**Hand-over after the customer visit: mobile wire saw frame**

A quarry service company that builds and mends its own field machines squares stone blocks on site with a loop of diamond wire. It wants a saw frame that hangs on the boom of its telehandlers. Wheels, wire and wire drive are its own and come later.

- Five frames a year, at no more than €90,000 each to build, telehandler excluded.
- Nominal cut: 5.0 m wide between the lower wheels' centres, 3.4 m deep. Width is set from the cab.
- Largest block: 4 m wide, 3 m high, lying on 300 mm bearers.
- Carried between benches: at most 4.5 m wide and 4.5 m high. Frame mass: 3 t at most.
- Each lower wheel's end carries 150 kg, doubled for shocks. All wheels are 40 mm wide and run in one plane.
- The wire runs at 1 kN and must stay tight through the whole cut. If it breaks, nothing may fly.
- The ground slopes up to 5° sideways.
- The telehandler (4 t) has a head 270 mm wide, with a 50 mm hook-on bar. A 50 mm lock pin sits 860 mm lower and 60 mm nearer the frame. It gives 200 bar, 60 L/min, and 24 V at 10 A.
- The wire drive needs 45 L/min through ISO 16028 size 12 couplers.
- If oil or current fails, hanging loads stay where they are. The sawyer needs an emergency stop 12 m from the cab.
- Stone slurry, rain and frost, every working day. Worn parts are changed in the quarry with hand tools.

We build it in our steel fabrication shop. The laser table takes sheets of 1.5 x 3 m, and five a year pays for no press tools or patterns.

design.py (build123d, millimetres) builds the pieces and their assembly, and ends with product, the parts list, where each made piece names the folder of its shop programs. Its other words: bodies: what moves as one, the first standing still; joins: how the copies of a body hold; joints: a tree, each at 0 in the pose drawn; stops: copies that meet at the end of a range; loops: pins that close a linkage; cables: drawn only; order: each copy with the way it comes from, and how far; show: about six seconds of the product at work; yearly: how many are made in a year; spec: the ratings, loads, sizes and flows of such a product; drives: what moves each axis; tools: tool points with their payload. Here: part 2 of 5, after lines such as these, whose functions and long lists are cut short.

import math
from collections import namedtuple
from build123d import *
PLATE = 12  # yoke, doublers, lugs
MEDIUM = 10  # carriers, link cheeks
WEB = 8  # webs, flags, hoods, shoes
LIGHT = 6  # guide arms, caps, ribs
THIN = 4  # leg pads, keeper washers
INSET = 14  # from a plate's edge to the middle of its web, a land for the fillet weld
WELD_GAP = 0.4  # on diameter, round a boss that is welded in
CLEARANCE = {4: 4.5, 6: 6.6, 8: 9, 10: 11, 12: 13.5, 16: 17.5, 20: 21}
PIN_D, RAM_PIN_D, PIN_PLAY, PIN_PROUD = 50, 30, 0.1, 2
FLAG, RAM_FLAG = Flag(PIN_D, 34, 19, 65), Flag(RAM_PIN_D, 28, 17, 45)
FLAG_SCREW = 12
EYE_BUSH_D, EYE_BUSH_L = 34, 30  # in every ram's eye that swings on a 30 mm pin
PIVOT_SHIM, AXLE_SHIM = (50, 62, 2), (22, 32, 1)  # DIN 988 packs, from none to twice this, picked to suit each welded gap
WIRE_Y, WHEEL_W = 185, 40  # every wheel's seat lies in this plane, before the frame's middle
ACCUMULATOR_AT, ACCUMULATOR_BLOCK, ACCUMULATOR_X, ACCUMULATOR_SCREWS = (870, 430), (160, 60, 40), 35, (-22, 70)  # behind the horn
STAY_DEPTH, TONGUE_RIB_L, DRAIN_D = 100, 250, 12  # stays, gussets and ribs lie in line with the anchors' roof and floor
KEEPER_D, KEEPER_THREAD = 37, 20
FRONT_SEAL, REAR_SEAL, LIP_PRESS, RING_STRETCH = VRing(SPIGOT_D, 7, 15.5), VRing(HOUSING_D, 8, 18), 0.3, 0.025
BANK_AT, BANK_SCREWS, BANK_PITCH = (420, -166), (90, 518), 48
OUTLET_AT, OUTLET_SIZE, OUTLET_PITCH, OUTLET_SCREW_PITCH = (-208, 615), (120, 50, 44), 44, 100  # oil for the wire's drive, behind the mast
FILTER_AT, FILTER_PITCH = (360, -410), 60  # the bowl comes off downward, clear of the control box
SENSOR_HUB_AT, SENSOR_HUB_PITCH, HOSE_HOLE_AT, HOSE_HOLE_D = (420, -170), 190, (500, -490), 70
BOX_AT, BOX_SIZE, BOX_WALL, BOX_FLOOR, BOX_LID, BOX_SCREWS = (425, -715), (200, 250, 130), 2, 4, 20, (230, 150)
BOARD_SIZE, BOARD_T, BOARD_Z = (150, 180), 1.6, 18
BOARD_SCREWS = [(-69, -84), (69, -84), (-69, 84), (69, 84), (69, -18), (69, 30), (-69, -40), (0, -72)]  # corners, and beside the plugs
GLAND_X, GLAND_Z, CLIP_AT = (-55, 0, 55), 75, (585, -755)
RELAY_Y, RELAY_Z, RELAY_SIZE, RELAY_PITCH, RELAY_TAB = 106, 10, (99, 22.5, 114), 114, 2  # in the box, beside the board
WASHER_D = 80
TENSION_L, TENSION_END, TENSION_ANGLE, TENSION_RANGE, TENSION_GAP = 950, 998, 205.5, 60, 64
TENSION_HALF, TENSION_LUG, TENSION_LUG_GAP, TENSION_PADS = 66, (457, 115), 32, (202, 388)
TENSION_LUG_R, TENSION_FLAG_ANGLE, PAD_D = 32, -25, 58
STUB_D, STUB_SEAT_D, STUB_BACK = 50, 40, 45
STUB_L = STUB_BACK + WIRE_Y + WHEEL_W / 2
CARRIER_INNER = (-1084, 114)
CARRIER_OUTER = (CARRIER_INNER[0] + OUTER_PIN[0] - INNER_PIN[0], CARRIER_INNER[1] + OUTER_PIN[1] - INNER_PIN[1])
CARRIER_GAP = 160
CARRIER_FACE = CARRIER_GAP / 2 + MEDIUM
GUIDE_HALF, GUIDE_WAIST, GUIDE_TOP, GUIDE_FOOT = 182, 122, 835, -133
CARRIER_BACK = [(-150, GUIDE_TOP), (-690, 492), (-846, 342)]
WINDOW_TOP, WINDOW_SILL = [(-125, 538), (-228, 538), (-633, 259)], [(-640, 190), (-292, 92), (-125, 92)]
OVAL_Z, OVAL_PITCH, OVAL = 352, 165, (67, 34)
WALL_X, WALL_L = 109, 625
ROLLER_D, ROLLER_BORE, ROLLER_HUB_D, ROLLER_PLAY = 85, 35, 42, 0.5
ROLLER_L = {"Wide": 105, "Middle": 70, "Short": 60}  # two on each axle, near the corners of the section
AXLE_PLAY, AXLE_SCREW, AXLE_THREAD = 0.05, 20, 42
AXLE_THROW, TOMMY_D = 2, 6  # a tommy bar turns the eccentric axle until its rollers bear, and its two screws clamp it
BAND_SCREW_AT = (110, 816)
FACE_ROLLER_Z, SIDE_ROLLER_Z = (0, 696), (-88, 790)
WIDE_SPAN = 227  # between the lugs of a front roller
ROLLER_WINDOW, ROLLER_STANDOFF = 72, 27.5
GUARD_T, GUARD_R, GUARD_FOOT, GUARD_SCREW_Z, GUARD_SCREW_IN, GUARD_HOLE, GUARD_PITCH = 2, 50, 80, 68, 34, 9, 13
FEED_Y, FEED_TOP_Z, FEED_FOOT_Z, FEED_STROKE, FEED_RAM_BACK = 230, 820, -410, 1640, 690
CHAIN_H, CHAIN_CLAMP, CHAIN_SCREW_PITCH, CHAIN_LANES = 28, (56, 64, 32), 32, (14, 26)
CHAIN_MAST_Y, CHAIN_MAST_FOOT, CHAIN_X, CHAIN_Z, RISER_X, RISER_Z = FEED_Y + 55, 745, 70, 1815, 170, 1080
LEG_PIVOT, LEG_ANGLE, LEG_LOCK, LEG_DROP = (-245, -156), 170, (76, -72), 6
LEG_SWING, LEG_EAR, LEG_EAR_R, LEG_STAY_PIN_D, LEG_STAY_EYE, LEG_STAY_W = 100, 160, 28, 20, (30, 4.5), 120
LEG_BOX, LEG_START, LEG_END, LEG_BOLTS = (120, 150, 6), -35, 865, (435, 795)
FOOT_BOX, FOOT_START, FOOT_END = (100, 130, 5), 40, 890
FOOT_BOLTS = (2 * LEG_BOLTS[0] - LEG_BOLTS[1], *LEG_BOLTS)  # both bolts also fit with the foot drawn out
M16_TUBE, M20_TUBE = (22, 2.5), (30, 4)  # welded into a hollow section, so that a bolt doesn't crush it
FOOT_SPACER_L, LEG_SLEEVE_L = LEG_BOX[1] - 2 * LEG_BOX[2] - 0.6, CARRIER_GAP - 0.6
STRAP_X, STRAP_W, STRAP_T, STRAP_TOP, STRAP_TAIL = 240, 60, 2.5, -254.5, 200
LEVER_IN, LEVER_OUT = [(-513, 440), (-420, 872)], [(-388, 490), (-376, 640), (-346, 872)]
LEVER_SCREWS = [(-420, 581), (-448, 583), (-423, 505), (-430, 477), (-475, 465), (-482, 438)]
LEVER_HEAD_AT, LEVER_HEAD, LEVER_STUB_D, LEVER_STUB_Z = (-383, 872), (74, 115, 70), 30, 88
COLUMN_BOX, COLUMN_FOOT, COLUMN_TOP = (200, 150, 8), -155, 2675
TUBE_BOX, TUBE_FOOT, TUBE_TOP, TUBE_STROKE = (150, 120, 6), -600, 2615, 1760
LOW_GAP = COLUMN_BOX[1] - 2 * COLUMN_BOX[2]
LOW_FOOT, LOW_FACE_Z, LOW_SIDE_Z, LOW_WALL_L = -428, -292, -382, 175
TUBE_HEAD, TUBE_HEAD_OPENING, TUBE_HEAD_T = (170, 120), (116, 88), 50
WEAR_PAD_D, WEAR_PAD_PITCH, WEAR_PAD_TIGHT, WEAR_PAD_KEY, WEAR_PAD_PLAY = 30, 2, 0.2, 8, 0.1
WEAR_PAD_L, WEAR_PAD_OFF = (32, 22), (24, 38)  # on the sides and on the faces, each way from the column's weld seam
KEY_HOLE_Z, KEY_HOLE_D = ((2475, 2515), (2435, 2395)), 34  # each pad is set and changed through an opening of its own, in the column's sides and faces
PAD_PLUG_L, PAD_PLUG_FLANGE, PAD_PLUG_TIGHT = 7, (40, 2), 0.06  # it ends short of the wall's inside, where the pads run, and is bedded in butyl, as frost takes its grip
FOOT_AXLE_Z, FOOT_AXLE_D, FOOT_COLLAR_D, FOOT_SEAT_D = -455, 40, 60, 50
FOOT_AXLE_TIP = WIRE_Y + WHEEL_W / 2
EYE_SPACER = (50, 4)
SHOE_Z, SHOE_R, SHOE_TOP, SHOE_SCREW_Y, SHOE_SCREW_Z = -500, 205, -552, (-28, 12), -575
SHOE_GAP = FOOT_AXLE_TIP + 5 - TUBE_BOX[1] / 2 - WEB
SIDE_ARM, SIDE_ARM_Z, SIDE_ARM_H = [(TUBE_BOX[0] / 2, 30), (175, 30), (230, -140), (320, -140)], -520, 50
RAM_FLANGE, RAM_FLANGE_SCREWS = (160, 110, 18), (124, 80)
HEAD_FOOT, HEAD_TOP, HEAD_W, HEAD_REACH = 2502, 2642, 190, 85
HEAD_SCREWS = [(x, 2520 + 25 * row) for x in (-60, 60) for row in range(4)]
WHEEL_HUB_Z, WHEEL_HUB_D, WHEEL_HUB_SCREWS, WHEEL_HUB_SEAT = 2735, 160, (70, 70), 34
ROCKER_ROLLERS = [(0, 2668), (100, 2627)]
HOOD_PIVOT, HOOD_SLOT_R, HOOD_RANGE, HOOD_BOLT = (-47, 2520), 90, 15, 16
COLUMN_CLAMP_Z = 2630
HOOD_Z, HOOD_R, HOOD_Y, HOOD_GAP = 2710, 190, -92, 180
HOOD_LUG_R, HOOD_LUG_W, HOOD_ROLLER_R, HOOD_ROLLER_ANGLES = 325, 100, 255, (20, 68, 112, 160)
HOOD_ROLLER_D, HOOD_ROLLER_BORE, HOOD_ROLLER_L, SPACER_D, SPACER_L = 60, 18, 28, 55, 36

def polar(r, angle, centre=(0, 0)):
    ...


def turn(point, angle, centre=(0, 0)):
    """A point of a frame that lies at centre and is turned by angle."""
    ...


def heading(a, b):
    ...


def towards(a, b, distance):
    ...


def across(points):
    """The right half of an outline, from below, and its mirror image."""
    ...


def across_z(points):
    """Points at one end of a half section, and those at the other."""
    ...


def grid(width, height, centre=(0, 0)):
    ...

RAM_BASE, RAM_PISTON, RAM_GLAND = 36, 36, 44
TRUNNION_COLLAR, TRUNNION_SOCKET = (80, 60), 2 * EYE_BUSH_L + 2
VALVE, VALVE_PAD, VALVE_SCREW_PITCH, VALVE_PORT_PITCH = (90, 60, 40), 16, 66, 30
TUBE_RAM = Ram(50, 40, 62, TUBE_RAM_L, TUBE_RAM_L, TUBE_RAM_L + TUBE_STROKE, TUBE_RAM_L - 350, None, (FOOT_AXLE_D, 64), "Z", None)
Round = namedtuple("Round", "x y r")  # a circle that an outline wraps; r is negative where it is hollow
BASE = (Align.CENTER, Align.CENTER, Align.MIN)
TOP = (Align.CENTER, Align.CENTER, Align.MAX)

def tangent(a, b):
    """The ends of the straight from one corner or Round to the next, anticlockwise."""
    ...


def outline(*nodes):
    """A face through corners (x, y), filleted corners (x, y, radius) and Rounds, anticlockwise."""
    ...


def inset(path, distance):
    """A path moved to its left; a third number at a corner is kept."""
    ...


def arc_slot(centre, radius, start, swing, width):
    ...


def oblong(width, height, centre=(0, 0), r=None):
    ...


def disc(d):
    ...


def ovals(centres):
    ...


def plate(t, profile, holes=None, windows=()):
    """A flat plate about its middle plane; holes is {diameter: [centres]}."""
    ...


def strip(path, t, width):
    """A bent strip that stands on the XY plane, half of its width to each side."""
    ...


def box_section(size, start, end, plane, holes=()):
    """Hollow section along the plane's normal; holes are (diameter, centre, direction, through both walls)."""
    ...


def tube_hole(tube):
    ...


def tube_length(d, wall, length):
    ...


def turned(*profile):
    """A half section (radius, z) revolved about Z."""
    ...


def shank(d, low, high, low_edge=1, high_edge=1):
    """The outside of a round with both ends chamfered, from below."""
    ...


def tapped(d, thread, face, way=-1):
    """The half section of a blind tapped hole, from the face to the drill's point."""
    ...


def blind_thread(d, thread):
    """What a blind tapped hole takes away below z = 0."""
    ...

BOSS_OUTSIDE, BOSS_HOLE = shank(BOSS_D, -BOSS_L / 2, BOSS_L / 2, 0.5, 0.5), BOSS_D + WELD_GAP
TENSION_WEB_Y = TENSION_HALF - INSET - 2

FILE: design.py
def make_tension_top_web():
    return strip([(55, -TENSION_WEB_Y), (TENSION_END - INSET, -TENSION_WEB_Y), (TENSION_END - INSET, 40)], WEB, TENSION_GAP)


def make_tension_low_web():
    return plate(WEB, oblong(900, TENSION_GAP))


def tension_lug(screws):
    root = TENSION_WEB_Y + WEB / 2
    profile = outline((415, root), (690, root), (690, root + 10), Round(*TENSION_LUG, TENSION_LUG_R))
    return plate(MEDIUM, profile, {RAM_PIN_D: [TENSION_LUG]} | screws)


def make_tension_lug():
    return tension_lug({})


def make_tension_rear_lug():
    return tension_lug({FLAG_SCREW: [polar(RAM_FLAG.pitch, TENSION_FLAG_ANGLE, TENSION_LUG)]})


def make_tension_pad():
    return plate(MEDIUM, disc(PAD_D), {8: [(-12, 0), (12, 0)]})


STUB_SHOULDER, STUB_THREAD = STUB_L - WHEEL_W, 35
STUB_OUTSIDE = [*shank(STUB_D, 0, STUB_SHOULDER, 1, 0.5), (STUB_SEAT_D / 2, STUB_SHOULDER), *shank(STUB_SEAT_D, STUB_SHOULDER, STUB_L)[2:]]


def make_tension_stub():
    """The wheel's end screw and washer draw it against the shoulder, in the wire's plane."""
    return turned((0, 0), *STUB_OUTSIDE, *tapped(AXLE_SCREW, STUB_THREAD, STUB_L))


# ---------------------------------------------------------------- carriers

CARRIER_TIP = Round(*CARRIER_INNER, 62)
CARRIER_KNEE = (-424, -58)
SIDE_ROLLER_X = (COLUMN_BOX[0] + ROLLER_D) / 2
LEG_LOCK_AT = turn(LEG_LOCK, LEG_ANGLE, LEG_PIVOT)


def guard_screws(span, z):
    return grid(span - 2 * GUARD_SCREW_IN, 2 * GUARD_SCREW_Z, (0, z))


def make_carrier_plate():
    leg_lobe = [(*CARRIER_KNEE, 60), (-348, -81, 40), Round(*LEG_PIVOT, 50), (-170, GUIDE_FOOT, 20)]
    foot = [(-70, GUIDE_FOOT, 60), (0, GUIDE_FOOT + 12, 200), (70, GUIDE_FOOT, 60), (GUIDE_HALF, GUIDE_FOOT, 40)]
    flank = [(GUIDE_HALF, 66, 30), (GUIDE_WAIST, 151, 30), (GUIDE_WAIST, 572, 30), (GUIDE_HALF, 655, 30), (GUIDE_HALF, GUIDE_TOP, 40)]
    back = [(*at, r) for at, r in zip(CARRIER_BACK, (60, 80, 400))]
    window = outline(*[(*at, r) for at, r in zip(WINDOW_TOP + WINDOW_SILL, (12, 40, 20, 20, 200, 12))])
    openings = ovals([(0, OVAL_Z + k * OVAL_PITCH) for k in (-1, 0, 1)])
    holes = {
        BOSS_HOLE: [CARRIER_INNER, CARRIER_OUTER],
        CLEARANCE[AXLE_SCREW]: [LEG_PIVOT, LEG_LOCK_AT, *across([(SIDE_ROLLER_X, z) for z in SIDE_ROLLER_Z])],
        8: LEVER_SCREWS,
        6: [at for z in FACE_ROLLER_Z for at in guard_screws(WIDE_SPAN, z)] + across([BAND_SCREW_AT]),
    }
    roller_windows = [oblong(WIDE_SPAN - 1, ROLLER_WINDOW, (0, z), 5) for z in FACE_ROLLER_Z]
    return plate(MEDIUM, outline(CARRIER_TIP, *leg_lobe, *foot, *flank, *back), holes, [window, openings, *roller_windows])


def make_carrier_back_web():
    return strip(inset([towards(*CARRIER_BACK[:2], 85), *CARRIER_BACK[1:], towards(*tangent(CARRIER_BACK[2], CARRIER_TIP), 250)], INSET), WEB, CARRIER_GAP)


CARRIER_BELLY_L = 520  # it ends clear of the leg's stay


def make_carrier_belly_web():
    return plate(WEB, oblong(CARRIER_BELLY_L, CARRIER_GAP))


def make_window_top_web():
    return strip(inset(WINDOW_TOP, -INSET), WEB, CARRIER_GAP)


def make_window_sill_web():
    return strip(inset(WINDOW_SILL, -INSET), WEB, CARRIER_GAP)


def make_guide_wall():
    return plate(WEB, oblong(WALL_L, CARRIER_GAP), windows=[ovals([(-110, 0), (110, 0)])])


def make_guide_top_band():
    low, high, half = FACE_ROLLER_Z[1] + 29, GUIDE_TOP - 6, GUIDE_HALF - 6
    notch = across([(132, low), (132, low + 27), (98, low + 58)])[::-1]
    profile = outline((-305, low), *notch, (half, low), (half, high, 34), (-148, high, 54))
    return plate(WEB, profile, {CLEARANCE[AXLE_SCREW]: across([(SIDE_ROLLER_X, SIDE_ROLLER_Z[1])]), CLEARANCE[6]: across([BAND_SCREW_AT])})


def make_guide_low_band():
    z, r = SIDE_ROLLER_Z[0], 35
    profile = outline((0, GUIDE_FOOT + 18, 200), (70, z - r, 60), Round(SIDE_ROLLER_X, z, r), (100, z, 4), (-100, z, 4), Round(-SIDE_ROLLER_X, z, r), (-70, z - r, 60))
    return plate(WEB, profile, {CLEARANCE[AXLE_SCREW]: across([(SIDE_ROLLER_X, z)])})


def make_roller_lug():
    return plate(PLATE, outline((0, -GUARD_R), Round(ROLLER_STANDOFF, 0, GUARD_R), (0, GUARD_R)), {CLEARANCE[AXLE_SCREW]: [(ROLLER_STANDOFF, 0)]})


FEED_FLAG_ANGLES = -90, 140


def feed_lug(profile, roller, z, flag_angle):
    """Carries a rear roller's axle, and behind it the feed ram's trunnion or eye."""
    return plate(PLATE, profile, {CLEARANCE[AXLE_SCREW]: [roller], RAM_PIN_D: [(FEED_Y, z)], FLAG_SCREW: [polar(RAM_FLAG.pitch, flag_angle, (FEED_Y, z))]})


def make_feed_top_lug():
    z, face, r = FACE_ROLLER_Z[1], CARRIER_FACE, CHAIN_MAST_Y - FEED_Y
    profile = outline((face, z - 96), (face + 90, z - 96, 60), (CHAIN_MAST_Y, z, 100), Round(FEED_Y, FEED_TOP_Z, r), (FEED_Y - r, z + 54, 25), (face, z + 54))
    return feed_lug(profile, (face + ROLLER_STANDOFF, z), FEED_TOP_Z, FEED_FLAG_ANGLES[0])


def make_feed_foot_lug():
    z, face = LOW_FACE_Z, COLUMN_BOX[1] / 2
    profile = outline((face, LOW_FOOT + 4), Round(FEED_Y, FEED_FOOT_Z, 42), (face + 90, z + 50, 80), (face + 10, COLUMN_FOOT - 8), (face, COLUMN_FOOT - 8))
    return feed_lug(profile, (face + ROLLER_STANDOFF, z), FEED_FOOT_Z, FEED_FLAG_ANGLES[1])


def chain_screws(x, z):
    return [(x, z + i * CHAIN_SCREW_PITCH / 2) for i in (-1, 1)]


CHAIN_CLAMPS = [(RISER_X, RISER_Z), (RISER_X, CHAIN_Z), (CHAIN_X, CHAIN_Z)]


def make_chain_mast():
    # Holds the fixed end of the column's drag chain, and is the wall that the chain hangs along
    foot, edge, top = WIDE_SPAN / 2 + PLATE, CHAIN_CLAMP[1] / 2 + 3, CHAIN_Z + CHAIN_CLAMP[0] / 2
    outer = [(foot, CHAIN_MAST_FOOT), (foot, FEED_TOP_Z, 40), (RISER_X + edge, FEED_TOP_Z + 100, 40), (RISER_X + edge, top, 10)]
    inner = [(CHAIN_X - edge, top, 10), (CHAIN_X - edge, FEED_TOP_Z + 100, 40), (-foot, FEED_TOP_Z, 20), (-foot, CHAIN_MAST_FOOT)]
    notch = across([(foot - 25, CHAIN_MAST_FOOT), (foot - 25, CHAIN_MAST_FOOT + 35, 8)])[::-1]  # lets a socket reach the roller guard's screws
    return plate(MEDIUM, outline(*outer, *inner, *notch), {8: [hole for clamp in CHAIN_CLAMPS for hole in chain_screws(*clamp)]})


ROLLER_SPAN = {"Wide": WIDE_SPAN, "Middle": CARRIER_GAP, "Short": LOW_GAP}


def axle_half(size):
    return ROLLER_SPAN[size] / 2 - AXLE_SHIM[2]


def collar_half(size):
    return axle_half(size) - ROLLER_PLAY - ROLLER_L[size]


def axle_outside(size):
    half, collar, d = axle_half(size), collar_half(size), ROLLER_BORE - AXLE_PLAY
    return across_z([(d / 2 - 1, half), (d / 2, half - 1), (d / 2, collar), (ROLLER_HUB_D / 2 - 0.5, collar), (ROLLER_HUB_D / 2, collar - 0.5)])


def axle(size):
    half = axle_half(size)
    with BuildPart() as part:
        add(turned((0, -half), *axle_outside(size), (0, half)))
        with Locations(*[Plane((0, -AXLE_THROW, end * half), z_dir=(0, 0, end)) for end in (-1, 1)]):
            add(blind_thread(AXLE_SCREW, AXLE_THREAD), mode=Mode.SUBTRACT)
        Cylinder(TOMMY_D / 2, ROLLER_HUB_D, rotation=(0, 90, 0), mode=Mode.SUBTRACT)
    return part.part


def make_wide_axle():
    return axle("Wide")


def make_middle_axle():
    return axle("Middle")


def make_short_axle():
    return axle("Short")


def guard(span):
    """A perforated hood over a roller, which lies along Z; the plate that it is screwed to is x = 0."""
    t, half, r = GUARD_T, span / 2 - 1, GUARD_R + GUARD_T / 2
    path = [(t / 2, -GUARD_FOOT), (t / 2, -r), (ROLLER_STANDOFF + r, -r, GUARD_R), (ROLLER_STANDOFF + r, r, GUARD_R), (t / 2, r), (t / 2, GUARD_FOOT)]
    columns, rows = int((2 * half - 4) // GUARD_PITCH), 11
    with BuildPart() as part:
        add(strip(path, t, 2 * half))
        with BuildSketch(Plane.YZ):
            for i, j in grid(2, 2):
                Polygon((i * (GUARD_R + 8), j * half), (i * GUARD_FOOT, j * (half - 20)), (i * GUARD_FOOT, j * half), align=None)
            with Locations(*[(z, x) for x, z in guard_screws(span, 0)]):
                Circle(CLEARANCE[6] / 2)
        extrude(amount=t, mode=Mode.SUBTRACT)
        step = math.degrees(GUARD_PITCH / r)
        with Locations((ROLLER_STANDOFF, 0, 0)):
            with PolarLocations(r, rows, -step * (rows - 1) / 2, step * rows):
                with Locations(*[(0, 0, GUARD_PITCH * (k - (columns - 1) / 2)) for k in range(columns)]):
                    Cylinder(GUARD_HOLE / 2, 4 * t, rotation=(0, 90, 0), mode=Mode.SUBTRACT)
    return part.part


def make_wide_guard():
    return guard(WIDE_SPAN)


def make_narrow_guard():
    return guard(CARRIER_GAP)


# Support legs, stowed: x along the leg from its pivot, y downward


def leg_bolt_holes(d, places):
    return [(d, (x, LEG_DROP, 0), (0, 0, 1), True) for x in places]


LEG_PLANE = Plane((0, LEG_DROP, 0), (0, 1, 0), (1, 0, 0))


def make_leg_tube():
    return box_section(LEG_BOX, LEG_START, LEG_END, LEG_PLANE, [(tube_hole(M20_TUBE), (0, 0, 0), (0, 0, 1), True), *leg_bolt_holes(CLEARANCE[16], LEG_BOLTS)])


def make_foot_tube():
    return box_section(FOOT_BOX, FOOT_START, FOOT_END, LEG_PLANE, leg_bolt_holes(tube_hole(M16_TUBE), FOOT_BOLTS))


def make_foot_spacer():
    return tube_length(*M16_TUBE, FOOT_SPACER_L)


def make_leg_sleeve():
    return tube_length(*M20_TUBE, LEG_SLEEVE_L)


# A stay is hinged to the leg's ears. Its free end takes the lock bolt in the carrier's one lock hole: folded toward the foot
# when the leg is stowed, and turned over when the leg is down. Its pin lies midway between those two places
LEG_STAY_AT = polar(LEG_EAR, heading((0, 0), LEG_LOCK) - LEG_SWING / 2)
LEG_STAY_L, LEG_STAY_EYE_L, LEG_STAY_PIN_L = math.dist(LEG_STAY_AT, LEG_LOCK), LEG_BOX[1] - 1, LEG_BOX[1] + 2 * THIN


def make_leg_pad():
    profile = outline((-35, 44, 10), Round(*LEG_STAY_AT, LEG_EAR_R), (56, -40, 15), (150, -40, 10), (150, 44, 10))
    return plate(THIN, profile, {tube_hole(M20_TUBE): [(0, 0)], LEG_STAY_PIN_D + WELD_GAP: [LEG_STAY_AT]})


def make_leg_stay():
    return plate(WEB, oblong(LEG_STAY_L - M20_TUBE[0], LEG_STAY_W))


def make_leg_stay_eye():
    return tube_length(*LEG_STAY_EYE, LEG_STAY_EYE_L)


def make_leg_stay_pin():
    return plate(LEG_STAY_PIN_L, disc(LEG_STAY_PIN_D))


def make_leg_collar():
    return plate(MEDIUM, oblong(LEG_BOX[0] + 20, LEG_BOX[1] + 8, r=10), windows=[oblong(FOOT_BOX[0] + 2, FOOT_SPACER_L + 2, r=6)])


def make_leg_foot():
    return plate(MEDIUM, oblong(LEG_BOX[0], LEG_BOX[1] + 60, r=15), {20: [(0, 0)]})


def make_leg_strap():
    # The loop goes round the leg and the carrier's lower chord; x down from the leg's pivot line, y across
    low, t = LEG_DROP + LEG_BOX[0] / 2, STRAP_T
    inside = [(STRAP_TOP, -CARRIER_FACE), (-60, -CARRIER_FACE), (low, -LEG_BOX[1] / 2 - 5), (low, LEG_BOX[1] / 2 + 5), (-60, CARRIER_FACE), (STRAP_TOP, CARRIER_FACE)]
    outside = inset([inside[-1], *inside, inside[0]], -t)[1:-1]
    with BuildPart() as part:
        with BuildSketch():
            add(outline(*outside))
            add(outline(*inside), mode=Mode.SUBTRACT)
        extrude(amount=STRAP_W / 2, both=True)
        with Locations(Location((low + t, 0, 0), (0, 180 - LEG_ANGLE, 0))):
            Box(STRAP_TAIL, t, STRAP_W / 2, align=(Align.MIN, Align.CENTER, Align.CENTER))
        with Locations((low + t, 0, 0)):
            Box(14, 14, STRAP_W / 2 + 8, align=(Align.MIN, Align.CENTER, Align.CENTER))  # the knot
    return part.part


# Pulley levers


def make_lever_plate():
    profile = outline(LEVER_IN[1], (*LEVER_IN[0], 12), (-490, 408, 22), (*LEVER_OUT[0], 30), (*LEVER_OUT[1], 200), LEVER_OUT[2])
    return plate(WEB, profile, {CLEARANCE[8]: LEVER_SCREWS})


LEVER_RIB_L = LEVER_HEAD[2] - WEB
LEVER_RIBS = [(inset(LEVER_IN[::-1], 7), 380), (inset(LEVER_OUT[:0:-1], -7), 230)]


def lever_rib(length):
    return plate(LIGHT, outline((0, 0), (length, 0), (length, 10), (90, 45, 100), (0, LEVER_RIB_L)))


def make_long_lever_rib():
    return lever_rib(LEVER_RIBS[0][1])


def make_short_lever_rib():
    return lever_rib(LEVER_RIBS[1][1])


LEVER_HEAD_CHAMFER, LEVER_BOLT_Z, LEVER_BOLT_THREAD, LEVER_SIDE_Z, LEVER_STUB_L = 20, 50, 20, 84, 50
LEVER_HEAD_CORNERS = across([(LEVER_HEAD[0] / 2, 0), (LEVER_HEAD[0] / 2, LEVER_HEAD[1] - LEVER_HEAD_CHAMFER), (LEVER_HEAD[0] / 2 - LEVER_HEAD_CHAMFER, LEVER_HEAD[1])])


def make_lever_head():
    depth = LEVER_HEAD[2]
    with BuildPart() as part:
        with BuildSketch():
            add(outline(*LEVER_HEAD_CORNERS))
            with Locations((0, LEVER_STUB_Z)):
                Circle(LEVER_STUB_D / 2, mode=Mode.SUBTRACT)
        extrude(amount=depth)
        with Locations((0, LEVER_BOLT_Z, depth)):
            add(blind_thread(FLAG_SCREW, LEVER_BOLT_THREAD), mode=Mode.SUBTRACT)
        with Locations((0, LEVER_SIDE_Z, depth / 2)):
            Cylinder(FLAG_SCREW / 2, LEVER_HEAD[0], rotation=(0, 90, 0), mode=Mode.SUBTRACT)
    return part.part


LEVER_STUB_FIT, LEVER_STUB_DEEP, LEVER_STUB_THREAD = LEVER_STUB_D - 0.08, LEVER_HEAD[2] - 1, 25
LEVER_STUB_OUTSIDE = [*shank(LEVER_STUB_FIT, -LEVER_STUB_DEEP, 0)[:2], (LEVER_STUB_FIT / 2, 0), *shank(48, 0, LEVER_STUB_L, 0.5, 2)]


def make_lever_stub():
    return turned(*reversed(tapped(FLAG_SCREW, KEEPER_THREAD, -LEVER_STUB_DEEP, 1)), *LEVER_STUB_OUTSIDE, *tapped(16, LEVER_STUB_THREAD, LEVER_STUB_L))


# ---------------------------------------------------------------- columns

HOOD_BOLTS = [HOOD_PIVOT, polar(HOOD_SLOT_R, 90, HOOD_PIVOT)]
COLUMN_CLAMP_SCREWS = across(chain_screws(CHAIN_X, COLUMN_CLAMP_Z))  # for either side
LOW_SIDE_X = (TUBE_BOX[0] + ROLLER_D) / 2


def make_column():
    screws = [(8, (x, 0, z), (0, -1, 0), False) for x, z in HEAD_SCREWS] + [(8, (x, 0, z), (0, 1, 0), False) for x, z in COLUMN_CLAMP_SCREWS]
    screws += [(HOOD_BOLT, (0, y, z), (1, 0, 0), True) for y, z in HOOD_BOLTS]  # tapped in the walls: nothing crosses the bore
    sides = [(KEY_HOLE_D, (0, i * WEAR_PAD_OFF[0], z), (1, 0, 0), True) for i, z in zip((-1, 1), KEY_HOLE_Z[0])]
    faces = [(KEY_HOLE_D, (i * WEAR_PAD_OFF[1], 0, z), (0, 1, 0), True) for i, z in zip((-1, 1), KEY_HOLE_Z[1])]
    return box_section(COLUMN_BOX, COLUMN_FOOT, COLUMN_TOP, Plane.XY, [*screws, *sides, *faces])


def make_column_cap():
    return plate(PLATE, oblong(COLUMN_BOX[0] - 6, COLUMN_BOX[1] - 6, r=13), {12: grid(*RAM_FLANGE_SCREWS)}, [oblong(100, 80, r=20)])


def make_housing_plate():
    wing = [(112, LOW_FOOT, 20), (160, -405, 30), (176, -345, 60), (172, -228, 30), (COLUMN_BOX[0] / 2, COLUMN_FOOT)]
    holes = {
        CLEARANCE[AXLE_SCREW]: across([(LOW_SIDE_X, LOW_SIDE_Z)]),
        11: across([(152, -242), (126, -208)]),
        6: guard_screws(CARRIER_GAP, LOW_FACE_Z),
        WASHER_D + 16: [(0, FOOT_AXLE_Z)],
    }
    return plate(WEB, outline(*across(wing)), holes, [oblong(CARRIER_GAP - 1, ROLLER_WINDOW, (0, LOW_FACE_Z), 5)])


def make_housing_wall():
    return plate(WEB, oblong(LOW_GAP, LOW_WALL_L))


def make_housing_cheek():
    z = LOW_FACE_Z
    profile = outline((0, LOW_FOOT + 4), (45, z - 115, 30), (78, z - 45, 40), (78, z + 40, 40), (10, COLUMN_FOOT - 8), (0, COLUMN_FOOT - 8))
    return plate(PLATE, profile, {CLEARANCE[AXLE_SCREW]: [(ROLLER_STANDOFF, z)]})

def make_feed_tube():
    shoe = [(CLEARANCE[12], (0, y, SHOE_SCREW_Z), (1, 0, 0), True) for y in SHOE_SCREW_Y]
    return box_section(TUBE_BOX, TUBE_FOOT, TUBE_TOP, Plane.XY, [(FOOT_AXLE_D, (0, 0, FOOT_AXLE_Z), (0, 1, 0), True), *shoe])


def pad_seats(side, size):
    """Four planes that look out of a rectangle, through its sides (0) or its faces (1)."""
    order = 1 - 2 * side
    return [Plane((*(i * size[side] / 2, j * WEAR_PAD_OFF[side])[::order], 0), z_dir=(*(i, 0)[::order], 0)) for i in (-1, 1) for j in (-1, 1)]


def pad_wall(side):
    return (TUBE_HEAD[side] - TUBE_HEAD_OPENING[side]) / 2


def make_tube_head():
    with BuildPart() as part:
        add(plate(TUBE_HEAD_T, oblong(*TUBE_HEAD, r=12), windows=[oblong(*TUBE_HEAD_OPENING, r=5)]))
        for side in (0, 1):
            with Locations(*pad_seats(side, TUBE_HEAD)):
                Cylinder(WEAR_PAD_D / 2, pad_wall(side), align=TOP, mode=Mode.SUBTRACT)
    return part.part


def wear_pad_outside(side):
    return shank(WEAR_PAD_D, -WEAR_PAD_L[side], 0, 1.5, 1.5)


def wear_pad(side):
    """A plug that is screwed out until it bears on the column; its flanks are WEAR_PAD_TIGHT oversize, and lock like a nylon insert."""
    with BuildPart() as part:
        add(turned((0, -WEAR_PAD_L[side]), *wear_pad_outside(side), (0, 0)))
        with BuildSketch():
            RegularPolygon(WEAR_PAD_KEY / 2, 6, major_radius=False)
        extrude(amount=-WEAR_PAD_L[side], mode=Mode.SUBTRACT)
    return part.part


def make_side_wear_pad():
    return wear_pad(0)


def make_face_wear_pad():
    return wear_pad(1)


def make_pad_plug():
    d, (flange, t) = KEY_HOLE_D + PAD_PLUG_TIGHT, PAD_PLUG_FLANGE
    return turned((0, -PAD_PLUG_L), *shank(d, -PAD_PLUG_L, 0)[:2], (d / 2, 0), (flange / 2, 0), (flange / 2, t), (0, t))


FOOT_AXLE_L, FOOT_REACH = TUBE_BOX[1] - 0.5, FOOT_AXLE_TIP - TUBE_BOX[1] / 2
FOOT_COLLAR_L = FOOT_REACH - WHEEL_W  # it brings the wheel forward of the lower rollers' cheeks and guard
FOOT_AXLE_OUTSIDE = [
    *shank(FOOT_AXLE_D - PIN_PLAY, -FOOT_AXLE_L, 0, 2)[:2], (FOOT_AXLE_D / 2 - PIN_PLAY / 2, 0), *shank(FOOT_COLLAR_D, 0, FOOT_COLLAR_L, 0.5, 0.5),
    (FOOT_SEAT_D / 2, FOOT_COLLAR_L), *shank(FOOT_SEAT_D, FOOT_COLLAR_L, FOOT_REACH)[2:],
]  # fmt: skip


def make_foot_axle():
    return turned(*reversed(tapped(AXLE_SCREW, AXLE_THREAD, -FOOT_AXLE_L, 1)), *FOOT_AXLE_OUTSIDE, *tapped(AXLE_SCREW, AXLE_THREAD, FOOT_REACH))


EYE_SPACER_L = (TUBE_BOX[1] - 2 * TUBE_BOX[2] - TUBE_RAM.rod_eye[1]) / 2 - 1


def make_eye_spacer():
    return tube_length(*EYE_SPACER, EYE_SPACER_L)  # keeps the ram's eye in the middle of the tube


def make_side_arm():
    with BuildPart() as part:
        add(strip(SIDE_ARM, WEB, SIDE_ARM_H))
        x, y = SIDE_ARM[-1]
        with Locations(*[Plane((x - back, y, 0), z_dir=(0, 1, 0)) for back in (16, 42)]):
            Cylinder(CLEARANCE[10] / 2, WEB, mode=Mode.SUBTRACT)
    return part.part


def make_side_arm_gusset():
    x = TUBE_BOX[0] / 2
    window = outline((x + 24, 4, 8), (x + 24, -28, 8), (x + 105, -58, 8), (x + 85, 4, 8))
    return plate(WEB, outline((x, 42), (x, -45), (228, -100, 8), (184, 42, 20)), windows=[window])


SHOE_SOLE = Round(0, SHOE_Z, SHOE_R)
SHOE_HEEL = (248, -660)
SHOE_TAB = TUBE_BOX[0] / 2 + WEB  # the ears are tacked while bolted to their tube


def make_shoe_back():
    tab = [(205, -585), (SHOE_TAB, -612, 25), (SHOE_TAB, SHOE_TOP), (-SHOE_TAB, SHOE_TOP), (-SHOE_TAB, -600, 10)]
    return plate(WEB, outline((-172, -626), SHOE_SOLE, SHOE_HEEL, (298, -631), (238, -585), *tab, (-125, -591)), {DRAIN_D: [(0, SHOE_Z - SHOE_R + 20)]})  # drain


def make_shoe_lip():
    return plate(WEB, outline((-174, -622), Round(0, SHOE_Z, SHOE_R - 5), (220, -660), (252, -608), (212, -582), Round(0, SHOE_Z, 80 - SHOE_R), (-132, -586, 10)))


def make_shoe_sole():
    r, toe, heel = SHOE_R - 10, -42, heading(*tangent(SHOE_SOLE, SHOE_HEEL))
    corner = polar(r / math.cos(math.radians(heel - toe) / 2), (toe + heel) / 2 - 90, SHOE_SOLE)
    return strip([polar(-115, toe, corner), (*corner, r - LIGHT / 2), polar(230, heel, corner)], LIGHT, SHOE_GAP)


def make_shoe_ear():
    face = -TUBE_BOX[1] / 2
    profile = outline((face, TUBE_FOOT + 2), (34, TUBE_FOOT + 2, 10), (34, SHOE_TOP, 10), (face, SHOE_TOP))
    return plate(WEB, profile, {CLEARANCE[12]: [(y, SHOE_SCREW_Z) for y in SHOE_SCREW_Y]})


def make_head_back():
    return plate(WEB, oblong(HEAD_W, HEAD_TOP - HEAD_FOOT, (0, (HEAD_TOP + HEAD_FOOT) / 2)), {CLEARANCE[8]: HEAD_SCREWS})


def make_head_shelf():
    return plate(WEB, oblong(HEAD_W, HEAD_REACH))


def make_head_gusset():
    reach = HEAD_REACH - WEB
    return plate(WEB, outline((0, HEAD_FOOT), (12, HEAD_FOOT), (reach, HEAD_TOP - 25), (reach, HEAD_TOP), (0, HEAD_TOP)))


def make_hub_plate():
    foot = HEAD_TOP + WEB
    profile = outline((-60, foot), (90, foot), (112, foot + 40), (112, 2825), (85, 2850), (-5, 2850), (-60, 2770))
    return plate(PLATE, profile, {CLEARANCE[10]: grid(*WHEEL_HUB_SCREWS, (0, WHEEL_HUB_Z)), 16: [(22, 2828), (78, 2824)]})


def make_rocker_plate():
    profile = outline((-92, 2620, 6), (30, 2612), Round(*ROCKER_ROLLERS[1], 22), Round(*ROCKER_ROLLERS[0], 24), (-92, 2660, 6))
    return plate(WEB, profile, {8: ROCKER_ROLLERS + grid(18, 18, (-68, 2640))})


HOOD_ROLLERS = [polar(HOOD_ROLLER_R, angle) for angle in HOOD_ROLLER_ANGLES]


def make_hood_ring():
    lug = [turn(at, 45) for at in ((228, -HOOD_LUG_W / 2), (HOOD_LUG_R, -HOOD_LUG_W / 2), (HOOD_LUG_R, HOOD_LUG_W / 2), (228, HOOD_LUG_W / 2))]
    profile = outline(*across([(250, 0), (262, 30), (256, 100, 20), *lug, (112, 252, 15)]))
    return plate(WEB, profile, {2 * HOOD_R: [(0, 0)], 36: across([polar(248, 45)]), 8: HOOD_ROLLERS})


def make_hood_bridge():
    return plate(WEB, oblong(HOOD_LUG_W - 16, HOOD_GAP), windows=[oblong(40, HOOD_GAP - 70, r=15)])


def make_hood_cheek():
    y, z = HOOD_PIVOT
    profile = outline(Round(y, z, 34), (y + 52, z + HOOD_SLOT_R, 40), (y + 30, 2790, 100), (HOOD_Y + 22, 2905), (HOOD_Y, 2905), (HOOD_Y, z + HOOD_SLOT_R - 20, 40))
    slot = arc_slot(HOOD_PIVOT, HOOD_SLOT_R, 90 - HOOD_RANGE, 2 * HOOD_RANGE, HOOD_BOLT + 0.3)
    return plate(WEB, profile, {HOOD_BOLT + 0.3: [HOOD_PIVOT]}, [slot])


def sleeve_outside(d, length):
    return shank(d, 0, length, 1.5, 1.5)


def sleeve(d, bore, length):
    return turned((bore / 2, 0), *sleeve_outside(d, length), (bore / 2, length))


def make_hood_spacer():
    return sleeve(SPACER_D, CLEARANCE[HOOD_BOLT], SPACER_L)


def make_hood_roller():
    return sleeve(HOOD_ROLLER_D, HOOD_ROLLER_BORE, HOOD_ROLLER_L)


ROLLER_SLEEVE_L, ROLLER_SLEEVE_FLANGE = HOOD_ROLLER_L + 0.5, 3.5
ROLLER_SLEEVE_OUTSIDE = [
    *shank(HOOD_ROLLER_BORE - 0.2, 0, ROLLER_SLEEVE_L, 0.5)[:2], (HOOD_ROLLER_BORE / 2 - 0.1, ROLLER_SLEEVE_L), *shank(23, ROLLER_SLEEVE_L, ROLLER_SLEEVE_L + ROLLER_SLEEVE_FLANGE, 0.3, 0.5),
]  # fmt: skip
ROLLER_SLEEVE_BORE = 8.5


def make_roller_sleeve():
    return turned((ROLLER_SLEEVE_BORE / 2, 0), *ROLLER_SLEEVE_OUTSIDE, (ROLLER_SLEEVE_BORE / 2, ROLLER_SLEEVE_L + ROLLER_SLEEVE_FLANGE))


def make_control_board():
    with BuildPart() as part:
        with BuildSketch():
            RectangleRounded(*BOARD_SIZE, 3)
            with Locations(*BOARD_SCREWS):
                Circle(4.3 / 2, mode=Mode.SUBTRACT)
        extrude(amount=BOARD_T)
    return part.part


# ---------------------------------------------------------------- bought parts

HEX = {6: (10, 4), 8: (13, 5.3), 10: (16, 6.4), 12: (18, 7.5), 16: (24, 10), 20: (30, 12.5)}  # across flats, head height
SOCKET = {4: (7, 3), 6: (10, 5), 8: (13, 6), 12: (18, 10), 16: (24, 14)}  # head, key
WASHERS = {6: (6.4, 12, 1.6), 16: (17, 30, 3)}  # bore, outside, thickness
LOCK_NUT = {8: (6.8, 9.2), 12: (10.8, 14.4), 16: (14.8, 19.6), 20: (18, 24)}  # height of the hexagon, and over the insert


def hexagon(flats, height, bore=0):
    corner = flats / math.sqrt(3)
    with BuildPart() as part:
        with BuildSketch():
            RegularPolygon(corner, 6)
        extrude(amount=height)
        add(turned((bore / 2, 0), (corner + 1, 0), (corner + 1, height - 0.1 * flats), (0.48 * flats, height), (bore / 2, height)), mode=Mode.INTERSECT)
    return part.part


def make_hex_screw(d, length):
    with BuildPart() as part:
        add(hexagon(*HEX[d]))
        add(turned((0, -length), *shank(d, -length, 0, 0.6)[:2], (d / 2, 0), (0, 0)))
    return part.part


def make_socket_screw(d, length):
    head, key = SOCKET[d]
    with BuildPart() as part:
        add(turned((0, -length), *shank(d, -length, 0, 0.6)[:2], (d / 2, 0), (head / 2, 0), *shank(head, 0, d, 0, 0.1 * d)[2:], (0, d)))
        with BuildSketch(Plane.XY.offset(d)):
            RegularPolygon(key / 2, 6, major_radius=False)
        extrude(amount=-0.55 * d, mode=Mode.SUBTRACT)
    return part.part


def make_lock_nut(d):
    flats, (height, total) = HEX[d][0], LOCK_NUT[d]
    with BuildPart() as part:
        add(hexagon(flats, height, d))
        add(turned((d / 2, height), (0.47 * flats, height), (0.4 * flats, total), (d / 2, total)))
    return part.part


def make_washer(d):
    bore, outside, t = WASHERS[d]
    return turned((bore / 2, 0), (outside / 2, 0), (outside / 2, t), (bore / 2, t))


SPRING_WASHER_T = 5


def make_spring_washer():
    return tube_length(45, 12, SPRING_WASHER_T)  # drawn as pressed flat


def make_roller(size):
    hub, tread = ROLLER_L[size] / 2, ROLLER_L[size] / 2 - 1
    return turned(*across_z([(ROLLER_BORE / 2, hub), (ROLLER_HUB_D / 2, hub), (ROLLER_HUB_D / 2, tread - 2), (31, tread - 2), (31, tread), (ROLLER_D / 2, tread, 2)]))


def make_v_ring(ring):
    r, top, tip, root = ring.seat / 2, ring.seat / 2 + ring.height, ring.width + LIP_PRESS, 0.75 * ring.width
    bore = r * (1 - RING_STRETCH)
    return turned((bore, 0), (r + 3, 0), (top, root - 2), (r + 2, root - 1), (top, tip - 1), (top - 1, tip), (bore, root))


def make_bush(bush):
    r, end = bush.bore / 2, bush.lip - bush.length
    return turned((r, end), *shank(bush.outer, end, 0, 0.6)[:2], (bush.outer / 2, 0), (bush.flange / 2, 0), (bush.flange / 2, bush.lip), (r, bush.lip))


def make_eye_bush():
    half = EYE_BUSH_L / 2
    return turned((RAM_PIN_D / 2, -half), *shank(EYE_BUSH_D, -half, half, 0.6, 0.6), (RAM_PIN_D / 2, half))


def rod_along_x(d, start, end, z=0):
    with BuildPart() as part:
        with BuildSketch(Plane.YZ.offset(start)):
            with Locations((0, z)):
                Circle(d / 2)
        extrude(amount=end - start)
    return part.part


def ram_eye(size, x, way, axis):
    pin_d, width = size
    with BuildPart() as part:
        with Locations(Location((x, 0, 0), (90 if axis == "Y" else 0, 0, 0))):
            Cylinder(0.9 * pin_d, width)
            with Locations((way * 0.8 * pin_d, 0, 0)):
                Box(1.6 * pin_d, 1.2 * pin_d, min(width, 1.3 * pin_d))
            Cylinder(EYE_BUSH_D / 2 if pin_d == RAM_PIN_D else pin_d / 2 + 0.05, width, mode=Mode.SUBTRACT)
    return part.part


def trunnion(size):
    """A collar for the barrel, with a socket for a pin at each side."""
    pin_d, width = size
    with BuildPart() as part:
        Cylinder(TRUNNION_COLLAR[0] / 2, TRUNNION_COLLAR[1], rotation=(0, 90, 0))
        Cylinder(0.9 * pin_d, width, rotation=(90, 0, 0))
        with Locations(*[Plane((0, side * width / 2, 0), z_dir=(0, side, 0)) for side in (-1, 1)]):
            Cylinder(EYE_BUSH_D / 2, TRUNNION_SOCKET, align=TOP, mode=Mode.SUBTRACT)
    return part.part


def ram_floor(ram):
    """Where the barrel starts, and where its bore does."""
    start = 1.5 * ram.base_eye[0] if ram.base_eye and not ram.back else -ram.back
    return start, start + RAM_BASE


def ram_plug(ram):
    """The tip of the position sensor's M12 plug."""
    return (ram_floor(ram)[1] + 16, 0, ram.tube / 2 + 20) if ram.base_eye else (-RAM_FLANGE[2] - 20, 0, -44)


def make_barrel(ram):
    """Along X from its pin or flange, with the position sensor in its base, and a steel pipe from the valve's pad or the flange to the rod side."""
    (start, floor), r, gland = ram_floor(ram), ram.tube / 2, ram.front - RAM_GLAND
    with BuildPart() as part:
        with BuildSketch():
            add(outline((start, 0), (ram.front, 0), (ram.front, r), (ram.front - 3, r + 3), (gland, r + 3), (gland, r), (start + 4, r), (start, r - 4)))
        revolve(axis=Axis.X)
        if ram.base_eye:
            add(trunnion(ram.base_eye) if ram.back else ram_eye(ram.base_eye, 0, 1, ram.pin_axis))
        else:
            with BuildSketch(Plane.YZ):
                RectangleRounded(*RAM_FLANGE[:2], 8)
                with Locations(*grid(*RAM_FLANGE_SCREWS)):
                    Circle(CLEARANCE[12] / 2, mode=Mode.SUBTRACT)
            extrude(amount=-RAM_FLANGE[2])
            add(rod_along_x(12, ram_plug(ram)[0], -1, ram_plug(ram)[2]))
            with Locations(*[Plane((-RAM_FLANGE[2], i * VALVE_SCREW_PITCH / 2, 0), z_dir=(1, 0, 0)) for i in (-1, 1)]):
                Cylinder(4, 14, align=BASE, mode=Mode.SUBTRACT)
            with Locations(Rot(-90, 0, 0)):
                add(rod_along_x(10, 0, gland - 14, r + 8))
                with Locations((gland - 14, 0, 0)):
                    Cylinder(10, r + VALVE_PAD - 1, align=BASE)
        if ram.valve:
            ports = (floor + 44, gland - 14)
            add(rod_along_x(10, *ports, r + 8))
            with Locations(*[(x, 0, 0) for x in ports]):
                Cylinder(10, r + VALVE_PAD - 1, align=BASE)
            with Locations((ram_plug(ram)[0], 0, 0)):
                Cylinder(6, ram_plug(ram)[2], align=BASE)
            with Locations((ram.valve, 0, 0)):
                Box(VALVE[0], 36, r + VALVE_PAD, align=BASE)
            with Locations(*[(ram.valve + i * VALVE_SCREW_PITCH / 2, 0, r + VALVE_PAD) for i in (-1, 1)]):
                Cylinder(4, 14, align=TOP, mode=Mode.SUBTRACT)
        add(rod_along_x(ram.bore, floor, gland), mode=Mode.SUBTRACT)
        add(rod_along_x(ram.rod + 0.1, gland, ram.front), mode=Mode.SUBTRACT)
        add(rod_along_x(ram.bore - 14, start + 8, floor - 8), mode=Mode.SUBTRACT)  # the sensor's electronics
        add(rod_along_x(8, start + 4, floor + ram.open - ram.closed + 30))  # its probe
    return part.part


def make_rod(ram):
    """Drawn closed: piston, stop tube, hollow rod and eye."""
    floor, stroke = ram_floor(ram)[1], ram.open - ram.closed
    with BuildPart() as part:
        add(rod_along_x(ram.bore - 0.1, floor, floor + RAM_PISTON))
        add(rod_along_x((ram.bore + ram.rod) / 2, floor, ram.front - RAM_GLAND - stroke))
        add(rod_along_x(ram.rod, floor, ram.closed - 1.2 * ram.rod_eye[0]))
        add(ram_eye(ram.rod_eye, ram.closed, -1, ram.pin_axis))
        add(rod_along_x(12, floor, floor + stroke + 40), mode=Mode.SUBTRACT)
    return part.part


VALVE_PORT_Z = VALVE[2] + 22


def valve_block(*cartridges):
    with BuildPart() as part:
        Box(*VALVE, align=BASE)
        fillet(part.edges().filter_by(Axis.Z), 3)
        for end in cartridges:
            with Locations(Plane((end * VALVE[0] / 2, 0, VALVE[2] / 2), z_dir=(end, 0, 0))):
                add(hexagon(24, 14))
                Cylinder(7, 30, align=BASE)
        with GridLocations(0, VALVE_PORT_PITCH, 1, 2):
            with Locations((0, 0, VALVE[2])):
                add(hexagon(22, 10))
                Cylinder(10, 32, align=BASE)
        with GridLocations(VALVE_SCREW_PITCH, 0, 2, 1):
            Cylinder(CLEARANCE[8] / 2, VALVE[2], align=BASE, mode=Mode.SUBTRACT)
    return part.part


def make_holding_valve():
    return valve_block(-1, 1)


def make_rod_side_valve():
    return valve_block(1)


def make_roll_valve():
    return valve_block(-1, 1)


def make_flow_valve():
    return valve_block(1)


BLOCK_UNIONS = [(-60, side * VALVE_PORT_PITCH / 2, ACCUMULATOR_BLOCK[2] + 24) for side in (1, -1)]  # from the bank, and to the ram
BLOCK_SENSOR_SEAT = Plane((5, ACCUMULATOR_BLOCK[1] / 2, ACCUMULATOR_BLOCK[2] / 2), z_dir=(0, 1, 0))
BLOCK_TANK_SEAT, BLOCK_DUMP_SEAT = [Plane((x, ACCUMULATOR_BLOCK[1] / 2, ACCUMULATOR_BLOCK[2] / 2), z_dir=(0, 1, 0)) for x in (-50, 55)]
UNION_L, DUMP_COIL, DUMP_PLUG = 24, (34, 50), 64
G_QUARTER, G_HALF, PORT_DEPTH = 13.2, 21, 14  # ISO 228


def make_accumulator_block():
    height = ACCUMULATOR_BLOCK[2]
    with BuildPart() as part:
        Box(*ACCUMULATOR_BLOCK, align=BASE)
        fillet(part.edges().filter_by(Axis.Z), 3)
        with Locations(*[(x, y, height) for x, y, _ in BLOCK_UNIONS]):
            add(hexagon(22, BLOCK_UNIONS[0][2] - height))
        with Locations(BLOCK_TANK_SEAT):
            add(hexagon(22, UNION_L))  # relief, dump valve and bleed all discharge here
        with Locations(BLOCK_DUMP_SEAT):
            Cylinder(DUMP_COIL[0] / 2, DUMP_COIL[1], align=BASE)
            Cylinder(6, DUMP_PLUG, align=BASE)  # M12 plug
        with Locations(*[(x, 0, 0) for x in ACCUMULATOR_SCREWS]):
            Cylinder(CLEARANCE[8] / 2, height, align=BASE, mode=Mode.SUBTRACT)
        with Locations((ACCUMULATOR_X, 0, height)):
            Cylinder(G_HALF / 2, PORT_DEPTH + 2, align=TOP, mode=Mode.SUBTRACT)
        with Locations(BLOCK_SENSOR_SEAT):
            Cylinder(G_QUARTER / 2, PORT_DEPTH, align=TOP, mode=Mode.SUBTRACT)
    return part.part


def make_accumulator():
    with BuildPart() as part:
        add(hexagon(41, 20))
        add(turned((0, -PORT_DEPTH), (G_HALF / 2, -PORT_DEPTH), (G_HALF / 2, 20), (60, 20, 45), (60, 135, 45), (14, 135), (14, 151, 2), (0, 151)))
    return part.part


BANK_SECTIONS, BANK_BODY, BANK_PORT_X, BANK_PORT_Z = 10, (120, 90), 28, 115
BANK_ROWS = [BANK_PITCH * (k - (BANK_SECTIONS - 1) / 2) for k in range(BANK_SECTIONS)]  # the first is the inlet, with the main relief and the shut-off valve
BANK_PLUG, BANK_SIGNAL = (0, BANK_ROWS[0] - 58, 50), (0, BANK_ROWS[0] - 45, 79)
ROWS = {"left spread": 1, "right spread": 2, "right feed": 3, "right tube": 4, "tension": 5, "roll": 6, "left feed": 7, "left tube": 8, "wire": 9}


def make_valve_bank():
    width, height = BANK_BODY
    with BuildPart() as part:
        Box(width, BANK_SCREWS[1] + 30, PLATE, align=BASE)
        with Locations(*grid(*BANK_SCREWS)):
            Cylinder(CLEARANCE[10] / 2, PLATE, align=BASE, mode=Mode.SUBTRACT)
        with Locations(*[(0, y, 0) for y in BANK_ROWS]):
            Box(width, BANK_PITCH - 1, height, align=BASE)
            with Locations((0, 0, 50)):
                Cylinder(21, width + 112, rotation=(0, 90, 0))
            with Locations((-BANK_PORT_X, 0, height), (BANK_PORT_X, 0, height)):
                add(hexagon(22, BANK_PORT_Z - height))
        with Locations((0, BANK_ROWS[ROWS["tension"]], height)):
            add(hexagon(22, BANK_PORT_Z - height))  # straight into the tank gallery
        with Locations((0, BANK_ROWS[0], height)):
            Cylinder(G_QUARTER / 2, PORT_DEPTH, align=TOP, mode=Mode.SUBTRACT)
        with Locations(Plane(BANK_PLUG, z_dir=(0, 1, 0))):
            Cylinder(16, 40, align=BASE)  # the coils are wired to one 24-way plug
        with Locations(Plane(BANK_SIGNAL, z_dir=(0, 1, 0))):
            add(hexagon(19, 26))
    return part.part


OUTLET_UNIONS = [(side * OUTLET_PITCH / 2, OUTLET_SIZE[1] / 2 + UNION_L, OUTLET_SIZE[2] / 2) for side in (-1, 1)]


def make_drive_outlet():
    """Pressure and return for the wire's motor: a female and a male flat-face coupler, ISO 16028 size 12."""
    height = OUTLET_SIZE[2]
    with BuildPart() as part:
        Box(*OUTLET_SIZE, align=BASE)
        fillet(part.edges().filter_by(Axis.Z), 3)
        with Locations(*[Plane((x, y - UNION_L, z), z_dir=(0, 1, 0)) for x, y, z in OUTLET_UNIONS]):
            add(hexagon(27, UNION_L))
        for (x, _, _), d in zip(OUTLET_UNIONS, (38, 24.5)):
            with Locations((x, 0, height)):
                add(hexagon(32, 30))
                with Locations((0, 0, 30)):
                    Cylinder(d / 2, 44, align=BASE)
        with GridLocations(OUTLET_SCREW_PITCH, 0, 2, 1):
            Cylinder(CLEARANCE[8] / 2, height, align=BASE, mode=Mode.SUBTRACT)
    return part.part


def make_pressure_sensor():
    with BuildPart() as part:
        add(hexagon(22, 10))
        add(turned((0, -12), (6.6, -12), (6.6, 0), (10, 0), (10, 42), (6, 42), (6, 55), (0, 55)))
    return part.part


FILTER_PORTS = [(22, 0, 114), (-22, 0, 114)]  # out, in


def make_oil_filter():
    with BuildPart() as part:
        Box(90, 60, 90, align=BASE)
        fillet(part.edges().filter_by(Axis.Y), 6)
        with Locations(Plane((0, -30, 46), z_dir=(0, -1, 0))):
            add(turned((0, 0), (38, 0), (38, 130, 22), (0, 130)))
        with GridLocations(FILTER_PITCH, 0, 2, 1):
            Cylinder(4, 18, align=BASE, mode=Mode.SUBTRACT)
        with Locations(*[(x, y, z - 24) for x, y, z in FILTER_PORTS]):
            add(hexagon(27, 24))
    return part.part


HUB_SOCKETS = [(x, 28 * (row - 2.5), 42) for row in range(6) for x in (-14, 14)]
HUB_TRUNK = (18, -SENSOR_HUB_PITCH / 2 - 3, 21)


def make_sensor_hub():
    with BuildPart() as part:
        Box(56, SENSOR_HUB_PITCH + 16, 6, align=BASE)
        Box(56, SENSOR_HUB_PITCH - 20, 30, align=BASE)
        with Locations(*HUB_SOCKETS):
            Cylinder(7, 14, align=TOP)
        with Locations(Plane(HUB_TRUNK, z_dir=(0, 1, 0))):
            Cylinder(6, 16, align=BASE)
        with GridLocations(0, SENSOR_HUB_PITCH, 1, 2):
            Cylinder(CLEARANCE[6] / 2, 6, align=BASE, mode=Mode.SUBTRACT)
    return part.part


LID_SCREWS = grid(BOX_SIZE[0] - 20, BOX_SIZE[1] - 20)
BOX_RIM = BOX_SIZE[2] - BOX_LID
RELAY_SCREWS = across([(RELAY_PITCH / 2, RELAY_Y)])
BOX_POSTS = [(BOARD_SCREWS, BOARD_Z, 10), (RELAY_SCREWS, RELAY_Z, 8)]  # places, height, thread


def box_shell(height):
    with BuildPart() as part:
        with BuildSketch():
            RectangleRounded(*BOX_SIZE[:2], 8)
        extrude(amount=height)
        with BuildSketch(Plane.XY.offset(BOX_WALL)):
            RectangleRounded(BOX_SIZE[0] - 2 * BOX_WALL, BOX_SIZE[1] - 2 * BOX_WALL, 5)
            with Locations(*LID_SCREWS):
                Rectangle(18, 18, mode=Mode.SUBTRACT)
        extrude(amount=height, mode=Mode.SUBTRACT)
    return part.part


SEAL_T, SEAL_SEAT = 2, 1.6


def make_lid_seal():
    with BuildPart() as part:
        with BuildSketch():
            for grow, mode in ((BOX_WALL, Mode.ADD), (0, Mode.SUBTRACT)):
                x, y, notch = BOX_SIZE[0] / 2 - BOX_WALL + grow, BOX_SIZE[1] / 2 - BOX_WALL + grow, 19 - BOX_WALL
                add(outline(*across([(x - notch, -y), (x - notch, notch - y), (x, notch - y), (x, y - notch), (x - notch, y - notch), (x - notch, y)])), mode=mode)
        extrude(amount=SEAL_T)
    return part.part


def make_control_box():
    with BuildPart() as part:
        add(box_shell(BOX_RIM))
        with BuildSketch():
            RectangleRounded(BOX_SCREWS[0] + 20, BOX_SCREWS[1] + 20, 8)
            with Locations(*grid(*BOX_SCREWS)):
                Circle(CLEARANCE[6] / 2, mode=Mode.SUBTRACT)
        extrude(amount=BOX_FLOOR)
        for places, height, depth in BOX_POSTS:
            with Locations(*[(*place, height) for place in places]):
                Cylinder(4, height, align=TOP)
                Cylinder(2, depth, align=TOP, mode=Mode.SUBTRACT)
        with Locations((0, 0, BOX_RIM - SEAL_SEAT)):
            add(make_lid_seal(), mode=Mode.SUBTRACT)
        with Locations(*[(*at, BOX_RIM) for at in LID_SCREWS]):
            Cylinder(3, 16, align=TOP, mode=Mode.SUBTRACT)
        with Locations(*[Plane((x, -BOX_SIZE[1] / 2, GLAND_Z), z_dir=(0, 1, 0)) for x in GLAND_X]):
            Cylinder(20.2 / 2, BOX_WALL, align=BASE, mode=Mode.SUBTRACT)
    return part.part


def make_control_lid():
    with BuildPart() as part:
        add(box_shell(BOX_LID))
        with Locations(*LID_SCREWS):
            Cylinder(CLEARANCE[6] / 2, BOX_LID, align=BASE, mode=Mode.SUBTRACT)
        Cylinder(22.3 / 2, BOX_WALL, align=BASE, mode=Mode.SUBTRACT)
    return part.part


def make_safety_relay():
    with BuildPart() as part:
        Box(*RELAY_SIZE, align=BASE)
        Box(RELAY_PITCH + 10, 12, RELAY_TAB, align=BASE)
        with GridLocations(RELAY_PITCH, 0, 2, 1):
            Cylinder(CLEARANCE[4] / 2, RELAY_TAB, align=BASE, mode=Mode.SUBTRACT)
    return part.part


CABLE_GLAND_D = 20  # entry thread, major diameter
CABLE_GLAND_TL = 9  # length of the entry thread, from the hexagon
CABLE_GLAND_RING = 1  # sealing ring under the hexagon, squeezed
CABLE_GLAND_S = 25  # spanner size of body and dome nut
CABLE_GLAND_H = 27  # height above the panel, tightened
CABLE_GLAND_HEX = 6.5  # top of the body's hexagon above the panel
CABLE_GLAND_NECK = 21.2  # neck inside the dome nut
CABLE_GLAND_SEAL = 17.2  # outside of the seal
CABLE_GLAND_CMAX = 13  # thickest cable
CABLE_GLAND_NS = 26  # spanner size of the locknut
CABLE_GLAND_NT = 6  # thickness of the locknut
CABLE_GLAND_PANEL = 2  # panel between sealing ring and locknut, as drawn


def cable_gland_helper(s, z, h):
    with BuildPart() as hexagon:
        with Locations((0, 0, z)):
            Cylinder(0.578 * s, h, align=(Align.CENTER, Align.CENTER, Align.MIN))
        chamfer(hexagon.faces().sort_by(Axis.Z)[-1].edges(), 0.05 * s)
        with BuildSketch(Plane.XY.offset(z)):
            RegularPolygon(s / 2, 6, major_radius=False)
        extrude(amount=h, mode=Mode.INTERSECT)
    return hexagon.part


def make_cable_gland_body():
    r, top, end = CABLE_GLAND_D / 2, 0.66 * CABLE_GLAND_H, CABLE_GLAND_RING - CABLE_GLAND_TL
    with BuildPart() as body:
        add(cable_gland_helper(CABLE_GLAND_S, CABLE_GLAND_RING, CABLE_GLAND_HEX - CABLE_GLAND_RING))
        with BuildSketch(Plane.XZ):  # entry thread below, neck for the dome nut above
            Polygon((0, end), (r - 0.7, end), (r, end + 0.7), (r, CABLE_GLAND_RING + 0.5), (CABLE_GLAND_NECK / 2, CABLE_GLAND_RING + 0.5), (CABLE_GLAND_NECK / 2, top), (0, top), align=None)
        revolve(axis=Axis.Z)
        with BuildSketch(Plane.XZ):  # cable bore, and the pocket of the seal
            Polygon((0, -CABLE_GLAND_TL - 1), (CABLE_GLAND_CMAX / 2 + 0.4, -CABLE_GLAND_TL - 1), (CABLE_GLAND_CMAX / 2 + 0.4, CABLE_GLAND_HEX), (CABLE_GLAND_SEAL / 2, CABLE_GLAND_HEX), (CABLE_GLAND_SEAL / 2, top + 1), (0, top + 1), align=None)
        revolve(axis=Axis.Z, mode=Mode.SUBTRACT)
    return body.part


def make_cable_gland_seal():
    with BuildPart() as seal:
        with BuildSketch(Plane.XZ):
            Polygon((CABLE_GLAND_CMAX / 2, CABLE_GLAND_HEX), (CABLE_GLAND_SEAL / 2 - 0.05, CABLE_GLAND_HEX), (CABLE_GLAND_SEAL / 2 - 0.05, 0.7 * CABLE_GLAND_H), (CABLE_GLAND_CMAX / 2 + 0.6, 0.93 * CABLE_GLAND_H), (CABLE_GLAND_CMAX / 2, 0.93 * CABLE_GLAND_H), align=None)
        revolve(axis=Axis.Z)
        with BuildSketch():  # the sealing ring under the hexagon
            Circle(CABLE_GLAND_S / 2)
            Circle(CABLE_GLAND_D / 2 + 0.1, mode=Mode.SUBTRACT)
        extrude(amount=CABLE_GLAND_RING)
    return seal.part
